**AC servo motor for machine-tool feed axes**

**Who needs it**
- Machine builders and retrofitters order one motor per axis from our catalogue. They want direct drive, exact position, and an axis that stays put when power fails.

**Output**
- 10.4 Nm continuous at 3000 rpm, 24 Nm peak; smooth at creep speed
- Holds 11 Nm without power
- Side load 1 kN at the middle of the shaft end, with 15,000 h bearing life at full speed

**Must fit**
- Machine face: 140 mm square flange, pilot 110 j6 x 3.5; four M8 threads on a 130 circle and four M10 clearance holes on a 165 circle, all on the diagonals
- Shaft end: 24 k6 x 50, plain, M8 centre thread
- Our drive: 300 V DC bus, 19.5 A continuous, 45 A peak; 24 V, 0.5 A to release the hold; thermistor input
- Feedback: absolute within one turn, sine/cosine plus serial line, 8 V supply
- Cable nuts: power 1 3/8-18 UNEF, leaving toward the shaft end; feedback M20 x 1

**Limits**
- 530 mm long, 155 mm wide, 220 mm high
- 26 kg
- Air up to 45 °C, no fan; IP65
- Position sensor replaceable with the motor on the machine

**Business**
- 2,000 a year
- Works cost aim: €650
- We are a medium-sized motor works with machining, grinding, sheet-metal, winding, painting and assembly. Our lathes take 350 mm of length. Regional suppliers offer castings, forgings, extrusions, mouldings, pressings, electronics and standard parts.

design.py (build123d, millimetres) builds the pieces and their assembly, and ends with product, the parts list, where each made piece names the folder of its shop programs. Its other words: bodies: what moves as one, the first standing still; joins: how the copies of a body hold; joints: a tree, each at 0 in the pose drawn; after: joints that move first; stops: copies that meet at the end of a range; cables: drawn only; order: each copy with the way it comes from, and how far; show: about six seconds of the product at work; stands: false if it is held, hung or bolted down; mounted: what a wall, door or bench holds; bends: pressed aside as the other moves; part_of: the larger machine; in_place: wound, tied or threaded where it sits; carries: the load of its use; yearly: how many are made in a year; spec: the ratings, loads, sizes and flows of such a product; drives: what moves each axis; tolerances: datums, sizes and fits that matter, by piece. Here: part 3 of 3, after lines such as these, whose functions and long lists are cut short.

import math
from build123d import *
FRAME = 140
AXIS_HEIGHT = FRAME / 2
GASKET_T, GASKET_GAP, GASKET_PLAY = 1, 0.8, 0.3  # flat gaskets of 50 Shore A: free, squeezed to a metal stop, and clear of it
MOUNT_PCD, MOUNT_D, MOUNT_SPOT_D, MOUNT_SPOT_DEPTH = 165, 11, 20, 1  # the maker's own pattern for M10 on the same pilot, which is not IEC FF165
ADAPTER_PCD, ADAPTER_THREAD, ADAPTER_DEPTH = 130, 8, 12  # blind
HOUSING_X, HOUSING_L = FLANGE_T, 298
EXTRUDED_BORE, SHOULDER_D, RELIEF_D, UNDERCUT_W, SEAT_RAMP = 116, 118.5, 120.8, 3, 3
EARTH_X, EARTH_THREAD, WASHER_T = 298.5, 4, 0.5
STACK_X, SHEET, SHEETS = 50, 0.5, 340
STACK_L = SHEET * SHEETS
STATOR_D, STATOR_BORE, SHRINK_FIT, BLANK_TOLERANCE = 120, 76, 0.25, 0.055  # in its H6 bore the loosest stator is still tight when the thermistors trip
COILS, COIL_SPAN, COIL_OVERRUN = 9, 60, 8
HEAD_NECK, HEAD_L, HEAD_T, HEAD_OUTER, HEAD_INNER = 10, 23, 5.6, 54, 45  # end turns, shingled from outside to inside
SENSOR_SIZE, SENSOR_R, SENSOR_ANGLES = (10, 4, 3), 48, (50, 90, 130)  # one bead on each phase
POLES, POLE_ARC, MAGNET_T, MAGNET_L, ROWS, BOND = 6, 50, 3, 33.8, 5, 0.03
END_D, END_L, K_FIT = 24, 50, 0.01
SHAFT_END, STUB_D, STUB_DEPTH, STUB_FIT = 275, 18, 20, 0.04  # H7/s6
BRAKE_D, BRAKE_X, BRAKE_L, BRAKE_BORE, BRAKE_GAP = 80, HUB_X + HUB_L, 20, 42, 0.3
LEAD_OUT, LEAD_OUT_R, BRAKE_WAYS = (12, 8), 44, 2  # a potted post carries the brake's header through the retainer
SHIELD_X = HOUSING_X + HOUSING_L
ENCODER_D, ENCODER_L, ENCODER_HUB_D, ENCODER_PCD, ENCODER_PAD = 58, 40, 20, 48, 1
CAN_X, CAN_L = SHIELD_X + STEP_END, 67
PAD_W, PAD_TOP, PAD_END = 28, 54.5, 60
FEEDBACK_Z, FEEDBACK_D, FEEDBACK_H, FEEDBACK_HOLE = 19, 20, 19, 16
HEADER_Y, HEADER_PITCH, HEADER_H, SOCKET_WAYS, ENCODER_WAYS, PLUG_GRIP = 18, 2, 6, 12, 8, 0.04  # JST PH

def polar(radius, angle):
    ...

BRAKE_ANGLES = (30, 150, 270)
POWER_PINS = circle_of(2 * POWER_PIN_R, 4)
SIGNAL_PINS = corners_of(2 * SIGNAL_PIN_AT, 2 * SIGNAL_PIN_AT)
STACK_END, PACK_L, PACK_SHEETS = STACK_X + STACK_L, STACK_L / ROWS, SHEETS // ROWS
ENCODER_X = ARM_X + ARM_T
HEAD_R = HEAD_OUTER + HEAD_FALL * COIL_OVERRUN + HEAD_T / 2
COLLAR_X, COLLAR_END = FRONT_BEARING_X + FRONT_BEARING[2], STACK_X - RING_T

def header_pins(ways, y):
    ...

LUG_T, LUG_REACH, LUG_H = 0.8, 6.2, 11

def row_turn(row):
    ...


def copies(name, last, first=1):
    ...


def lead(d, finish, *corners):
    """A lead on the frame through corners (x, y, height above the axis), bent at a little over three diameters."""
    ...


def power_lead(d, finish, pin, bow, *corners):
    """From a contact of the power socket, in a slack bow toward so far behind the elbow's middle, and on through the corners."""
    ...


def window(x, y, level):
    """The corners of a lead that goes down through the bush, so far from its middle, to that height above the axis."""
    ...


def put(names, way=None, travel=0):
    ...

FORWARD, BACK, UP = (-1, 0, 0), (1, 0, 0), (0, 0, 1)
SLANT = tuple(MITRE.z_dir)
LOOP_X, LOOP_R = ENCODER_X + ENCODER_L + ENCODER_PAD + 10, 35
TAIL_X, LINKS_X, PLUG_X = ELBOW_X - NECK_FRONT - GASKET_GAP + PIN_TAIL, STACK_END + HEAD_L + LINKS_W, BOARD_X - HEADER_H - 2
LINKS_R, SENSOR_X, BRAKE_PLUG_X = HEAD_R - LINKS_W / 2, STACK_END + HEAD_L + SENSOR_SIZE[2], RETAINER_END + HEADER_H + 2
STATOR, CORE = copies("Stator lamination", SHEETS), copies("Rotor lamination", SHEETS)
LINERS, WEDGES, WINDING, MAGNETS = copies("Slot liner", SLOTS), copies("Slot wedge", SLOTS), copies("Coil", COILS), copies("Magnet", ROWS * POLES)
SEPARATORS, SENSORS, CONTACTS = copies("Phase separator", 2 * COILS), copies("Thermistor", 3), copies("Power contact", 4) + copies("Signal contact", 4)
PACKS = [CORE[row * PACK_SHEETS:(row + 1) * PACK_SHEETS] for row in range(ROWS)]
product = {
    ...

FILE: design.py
    "joins": [
        *[[a, b, "weld"] for a, b in zip(STATOR, STATOR[1:])],  # laser seams in the six notches
        *[[sheet, "Housing-1", "press"] for sheet in STATOR[round(UNDERCUT_W / SHEET):]],  # shrunk in with the housing at 170 C
        # Impregnating varnish bonds insulation, wedges, coils and thermistors wherever they touch; one neighbour is named for each
        *[[liner, STATOR[SHEETS // 2], "glue"] for liner in LINERS],
        *[[wedge, liner, "glue"] for wedge, liner in zip(WEDGES, LINERS)],
        *[[coil, liner, "glue"] for coil, liner in zip(WINDING, LINERS[::2])],
        *[[separator, coil, "glue"] for separator, coil in zip(SEPARATORS, 2 * WINDING)],
        *[[sensor, coil, "glue"] for sensor, coil in zip(SENSORS, WINDING)],
        ["Head cap-1", "Coil-1", "glue"], ["Head sleeve-1", "Coil links-1", "glue"], ["Lead guard-1", "Coil-1", "glue"],
        *[["Coil links-1", coil, "solder"] for coil in WINDING],
        *[[a, b, "weld"] for pack in PACKS for a, b in zip(pack, pack[1:])],  # laser seams along the ribs
        *[[piece, "Shaft-1", "press"] for piece in (*CORE, *copies("Balance ring", 2), "Front bearing inner ring-1", "Brake hub-1", "Encoder stub-1")],
        ["Rear bearing inner ring-1", "Encoder stub-1", "press"],
        # Each magnet is bonded to all the sheets under it, and the bandage to every magnet; one is named
        *[[magnet, PACKS[k // POLES][PACK_SHEETS // 2], "glue"] for k, magnet in enumerate(MAGNETS)],
        *[["Bandage-1", magnet, "glue"] for magnet in MAGNETS[::POLES]],
        ["Bearing circlip-1", "Encoder stub-1", "snap"],
        ["Shaft seal-1", "Front flange-1", "press"],
        *[[dowel, "Housing-1", "press"] for dowel in copies("Dowel", 2)],
        ["Rating plate-1", "Housing-1", "glue"], ["Lead bush-1", "Housing-1", "glue"],
        ["Brake header-1", "Brake magnet-1", "glue"],  # potted with the coil
        ["Socket header-1", "Feedback board-1", "solder"], ["Encoder header-1", "Feedback board-1", "solder"],
        *[[f"{name} plug-1", f"{name} header-1", "press"] for name in ("Socket", "Encoder", "Brake")],  # keyed friction locks, which a hand parts
    ],
    "joints": [
        {"name": "shaft", "type": "hinge", "on": "frame", "moves": "rotor", "at": [0, 0, AXIS_HEIGHT], "axis": BACK, "after": {"brake": BRAKE_GAP}},
        {"name": "brake", "type": "slide", "on": "rotor", "moves": "armature", "at": [BRAKE_X, 0, AXIS_HEIGHT], "axis": FORWARD, "range": [0, BRAKE_GAP]},
    ],
    "stops": [  # at the other end the armature lies on its flat spring, inside the bought set
        {"joint": "brake", "at": 0, "between": ["Brake armature-1", "Brake magnet-1"]},
    ],
    "bends": [["Brake spring-1", "Brake armature-1"]],
    # 24 turns a phase give 0.57 Nm/A with the magnets at 80 C; the brake's 830 N act at a radius of 33.5 with a friction of 0.4.
    "drives": [
        {"joint": "shaft", "by": ["Coil-1", "Magnet-1"], "rated": 10.4, "peak": 24, "speed": 3000 * 6, "brake": True},
        # The magnet pulls the armature on; the coil cancels its field, and the spring draws it off. Only the armature turns with the shaft
        {"joint": "brake", "by": ["Brake magnet-1", "Brake armature-1"], "with": "shaft", "rated": 830, "peak": 830, "speed": 4},
    ],
    # The drive, its fuses, its stop circuit and the brake's varistor stand in a cabinet; the wiring ends at the two sockets.
    # Motor: three phases from the drive's 300 V bus, 19.5 A continuous, 45 A peak; power contacts 1, 4 and 3, leads of 2.5 mm2 to the coil links.
    # Earth: power contact 2, 2.5 mm2 to the lug on the housing; its bridge earths the socket's shell, and screws and metal stops earth every cover.
    # Brake: 24 V 0.5 A from the drive's brake output, off at any stop; upper signal contacts, 0.5 mm2 to a plug that goes on while the rear is open.
    # Thermistors: three in series, to the drive's temperature input; lower signal contacts, 0.25 mm2.
    # The crimped contacts snap into the socket through the open elbow, and come out again with their tool.
    # Feedback: 8 V 0.15 A from the drive through the 12-contact socket to the board, and 5 V from the board's regulator to the encoder.
    "cables": [
        *[power_lead(2.7, finish, pin, bow, *window(x, pin[0], LINKS_R), (LINKS_X, pin[0], LINKS_R)) for finish, pin, bow, x in (
            ("brown plastic", POWER_PINS[0], 12, 0), ("black plastic", POWER_PINS[3], 10, -2), ("grey plastic", POWER_PINS[2], 12, 0))],
        power_lead(2.7, "#9bbb2c plastic", POWER_PINS[1], 15, (EARTH_X - LUG_REACH, 0, FRAME / 2 + LUG_H + 4), (EARTH_X - LUG_REACH, 0, FRAME / 2 + LUG_H)),
        *[power_lead(1.4, finish, pin, 18, *window(4, pin[0], LINKS_R), *[(BRAKE_PLUG_X + 9, y, z) for z in (LINKS_R, LEAD_OUT_R)], (BRAKE_PLUG_X, y, LEAD_OUT_R))
          for finish, pin, (y, _) in zip(("red plastic", "blue plastic"), SIGNAL_PINS[1::-1], header_pins(BRAKE_WAYS, 0))],
        *[power_lead(1.2, "white plastic", pin, 0, *window(-6, pin[0] / 2, HEAD_R - 1), (SENSOR_X + 18, pin[0] / 2, HEAD_R - 1), (SENSOR_X + 7, pin[0] / 2, SENSOR_R),
                     *[(x, *polar(SENSOR_R, angle)) for x in (SENSOR_X + 7, SENSOR_X)]) for pin, angle in zip(SIGNAL_PINS[2:], SENSOR_ANGLES[::-2])],
        *[lead(1.2, "white plastic", (SENSOR_X - 0.7, *polar(SENSOR_R, a + 6)), (SENSOR_X - 0.7, *polar(SENSOR_R, b - 6))) for a, b in zip(SENSOR_ANGLES, SENSOR_ANGLES[1:])],
        # both feedback cables have a loop, so that the board lifts 45 clear of the carrier and its plugs can be pulled
        lead(3, "grey plastic", (CAN_X + FEEDBACK_Z, 0, PAD_TOP + GASKET_GAP - 9), (CAN_X + FEEDBACK_Z, 0, LOOP_R), (CAN_X + FEEDBACK_Z + 5, *polar(LOOP_R, 125)),
             (CAN_X + FEEDBACK_Z + 13, *polar(LOOP_R, 160)), (LOOP_X, *polar(LOOP_R, 160)), (LOOP_X, 0, HEADER_Y), (PLUG_X, 0, HEADER_Y)),
        lead(3, "grey plastic", (ENCODER_X + ENCODER_L + ENCODER_PAD, 21, 3), (LOOP_X, 21, 3), (LOOP_X, -21, 3), (LOOP_X, -21, -HEADER_Y), (LOOP_X, 0, -HEADER_Y), (PLUG_X, 0, -HEADER_Y)),
    ],
    "order": [
        {"group": "stator", "steps": [
            put(STATOR[0]), *[put(sheet, BACK, 5) for sheet in STATOR[1:]],
            put(LINERS, BACK, STACK_L + 10), *[{"put": [coil], "in_place": "wound"} for coil in WINDING], put(WEDGES, BACK, STACK_L + HEAD_L + 5),
            put(SEPARATORS[:COILS], FORWARD, 20), put(SEPARATORS[COILS:], BACK, 20), put("Head cap-1", FORWARD, 30),
            put("Coil links-1", BACK, 10), put(SENSORS, BACK, 10), put("Head sleeve-1", BACK, 35), put("Lead guard-1", BACK, 10)]},
        *[{"group": f"pack {row + 1}", "steps": [put(pack[0]), *[put(sheet, BACK, 5) for sheet in pack[1:]]]} for row, pack in enumerate(PACKS)],

        {"group": "shield", "steps": [put("Rear shield-1"), put("Shield O-ring-2", FORWARD, 45), put("Encoder O-ring-1", BACK, 10)]},
        # Pins of the press tool, in the lightening holes, give each pack its turn.
        {"group": "rotor", "steps": [
            put("Shaft-1"), *[put(piece, BACK, SHAFT_END - COLLAR_END + 5) for piece in ("Balance ring-1", *[f"@pack {row + 1}" for row in range(ROWS)], "Balance ring-2")],
            *[put(magnet, (0, *polar(1, k % POLES * 360 / POLES + row_turn(k // POLES))), 10) for k, magnet in enumerate(MAGNETS)],
            {"put": ["Bandage-1"], "in_place": "wound"},
            put("Key-1", UP, 10), put(["Brake hub-1", "Brake spring-1", "Brake armature-1"], BACK, 50), put("Encoder stub-1", BACK, 30),
            put(["Front bearing inner ring-1", "Front bearing outer ring-1"], FORWARD, 90),
            put(["Brake magnet-1", "Brake coil-1", "Brake header-1"], BACK, 115), put("Bearing retainer-1", BACK, 100),
            put(["Rear bearing inner ring-1", "Rear bearing outer ring-1"], BACK, 90), put("Bearing circlip-1", BACK, 75),
            *[put(shim, (0, *polar(1, angle)), 20) for shim, angle in zip(copies("Brake shim", 3), BRAKE_ANGLES)], put(copies("Brake screw", 3), FORWARD, 15)]},
        {"group": "flange", "steps": [put("Front flange-1"), put("Shield O-ring-1", BACK, 20), put("Wave spring-1", BACK, 25)]},
        {"group": "encoder", "steps": [put(["Encoder-1", "Encoder hub-1"]), put("Torque arm-1", FORWARD, 5), put(copies("Arm screw", 2), FORWARD, 10)]},
        {"group": "board", "steps": [
            put("Feedback board-1"), put(["Socket header-1", "Encoder header-1"], FORWARD, 5), put(["Socket plug-1", "Encoder plug-1"], FORWARD, 10)]},
        {"group": "socket", "steps": [put("Power socket-1"), put(["Socket insert-1", "Earth bridge-1"], FORWARD, 40)]},
        put("Housing-1"), put("Dowel-1", FORWARD, 10), put("Dowel-2", BACK, 10),
        put("@stator", BACK, HOUSING_L), put("Lead bush-1", UP, 15), put("@flange", FORWARD, 30), put(copies("Shield screw", 8), FORWARD, 35),
        # A mandrel in the shaft's centre hole, guided in the seal's seat, and a centre in the stub hold the magnets off the stator's bore.
        put("@rotor", BACK, SHIELD_X + END_L + 5), put("Brake plug-1", BACK, 40),
        put("@shield", BACK, 90), put(copies("Shield screw", 12, 9), BACK, 25), put(copies("Retainer screw", 4), BACK, 70), put("Shaft seal-1", FORWARD, 65),
        put("Earth lug-1", UP, 10), put("Earth washer-1", UP, 15), put("Earth screw-1", UP, 15),
        put("Foot gasket-1", UP, 15), put("Elbow-1", UP, 15), put(copies("Foot screw", 4), UP, 60),
        put("Socket gasket-1", FORWARD, 5), put("@socket", FORWARD, 20), put("Socket flange-1", FORWARD, 30), put(copies("Socket screw", 4), FORWARD, 30),
        put(CONTACTS, BACK, 45), put("Cover gasket-1", SLANT, 5), put("Elbow cover-1", SLANT, 10), put(copies("Cover screw", 2), SLANT, 30),
        put("@encoder", BACK, 30), put("Encoder screw-1", BACK, 35), put(copies("Arm screw", 4, 3), BACK, 50),
        put("Encoder housing-1", BACK, 55), put(copies("Encoder housing screw", 4), BACK, 80),
        put("Feedback gasket-1", UP, 5), put("Feedback socket-1", UP, 15), put(copies("Feedback socket screw", 4), UP, 30),
        put("Carrier gasket-1", BACK, 5), put("Board carrier-1", BACK, 10), put(copies("Carrier screw", 4), BACK, 20),
        put("@board", BACK, 15), put(copies("Board screw", 3), BACK, 12),
        put("Carrier gasket-2", BACK, 12), put("Lid-1", BACK, 12), put(copies("Lid screw", 4), BACK, 25),
        put("Rating plate-1", (0, -1, 0), 5),
    ],
    "show": [{"move": {"brake": BRAKE_GAP}, "seconds": 0.5}, {"move": {"shaft": 1080}, "seconds": 2.5}, {"move": {"shaft": 0}, "seconds": 2.5}, {"move": {"brake": 0}, "seconds": 0.5}],
    "carries": [{"on": ["Shaft-1"], "newtons": 1000}],
    "stands": False,
    "mounted": ["Front flange-1"],
    "tolerances": {"Stator lamination": {"features": [{"at": [(STATOR_D + SHRINK_FIT) / 2, 0, SHEET / 2], "size": [-BLANK_TOLERANCE, BLANK_TOLERANCE]}]}},
    "spec": {
        "grams": 23500,
        "size": [476, FRAME, None], "volts": 300, "watts": 3300, "ip": 65,
        "mates": [["Front flange-1", f"PCD {MOUNT_PCD}"], ["Front flange-1", f"PCD {ADAPTER_PCD}"]],
        "loads": [{"on": "Shaft-1", "newtons": 1000, "way": [0, 0, -1], "at": [-END_L / 2, 0, AXIS_HEIGHT]}, {"joint": "shaft", "newton_metres": 24}],
    },
}
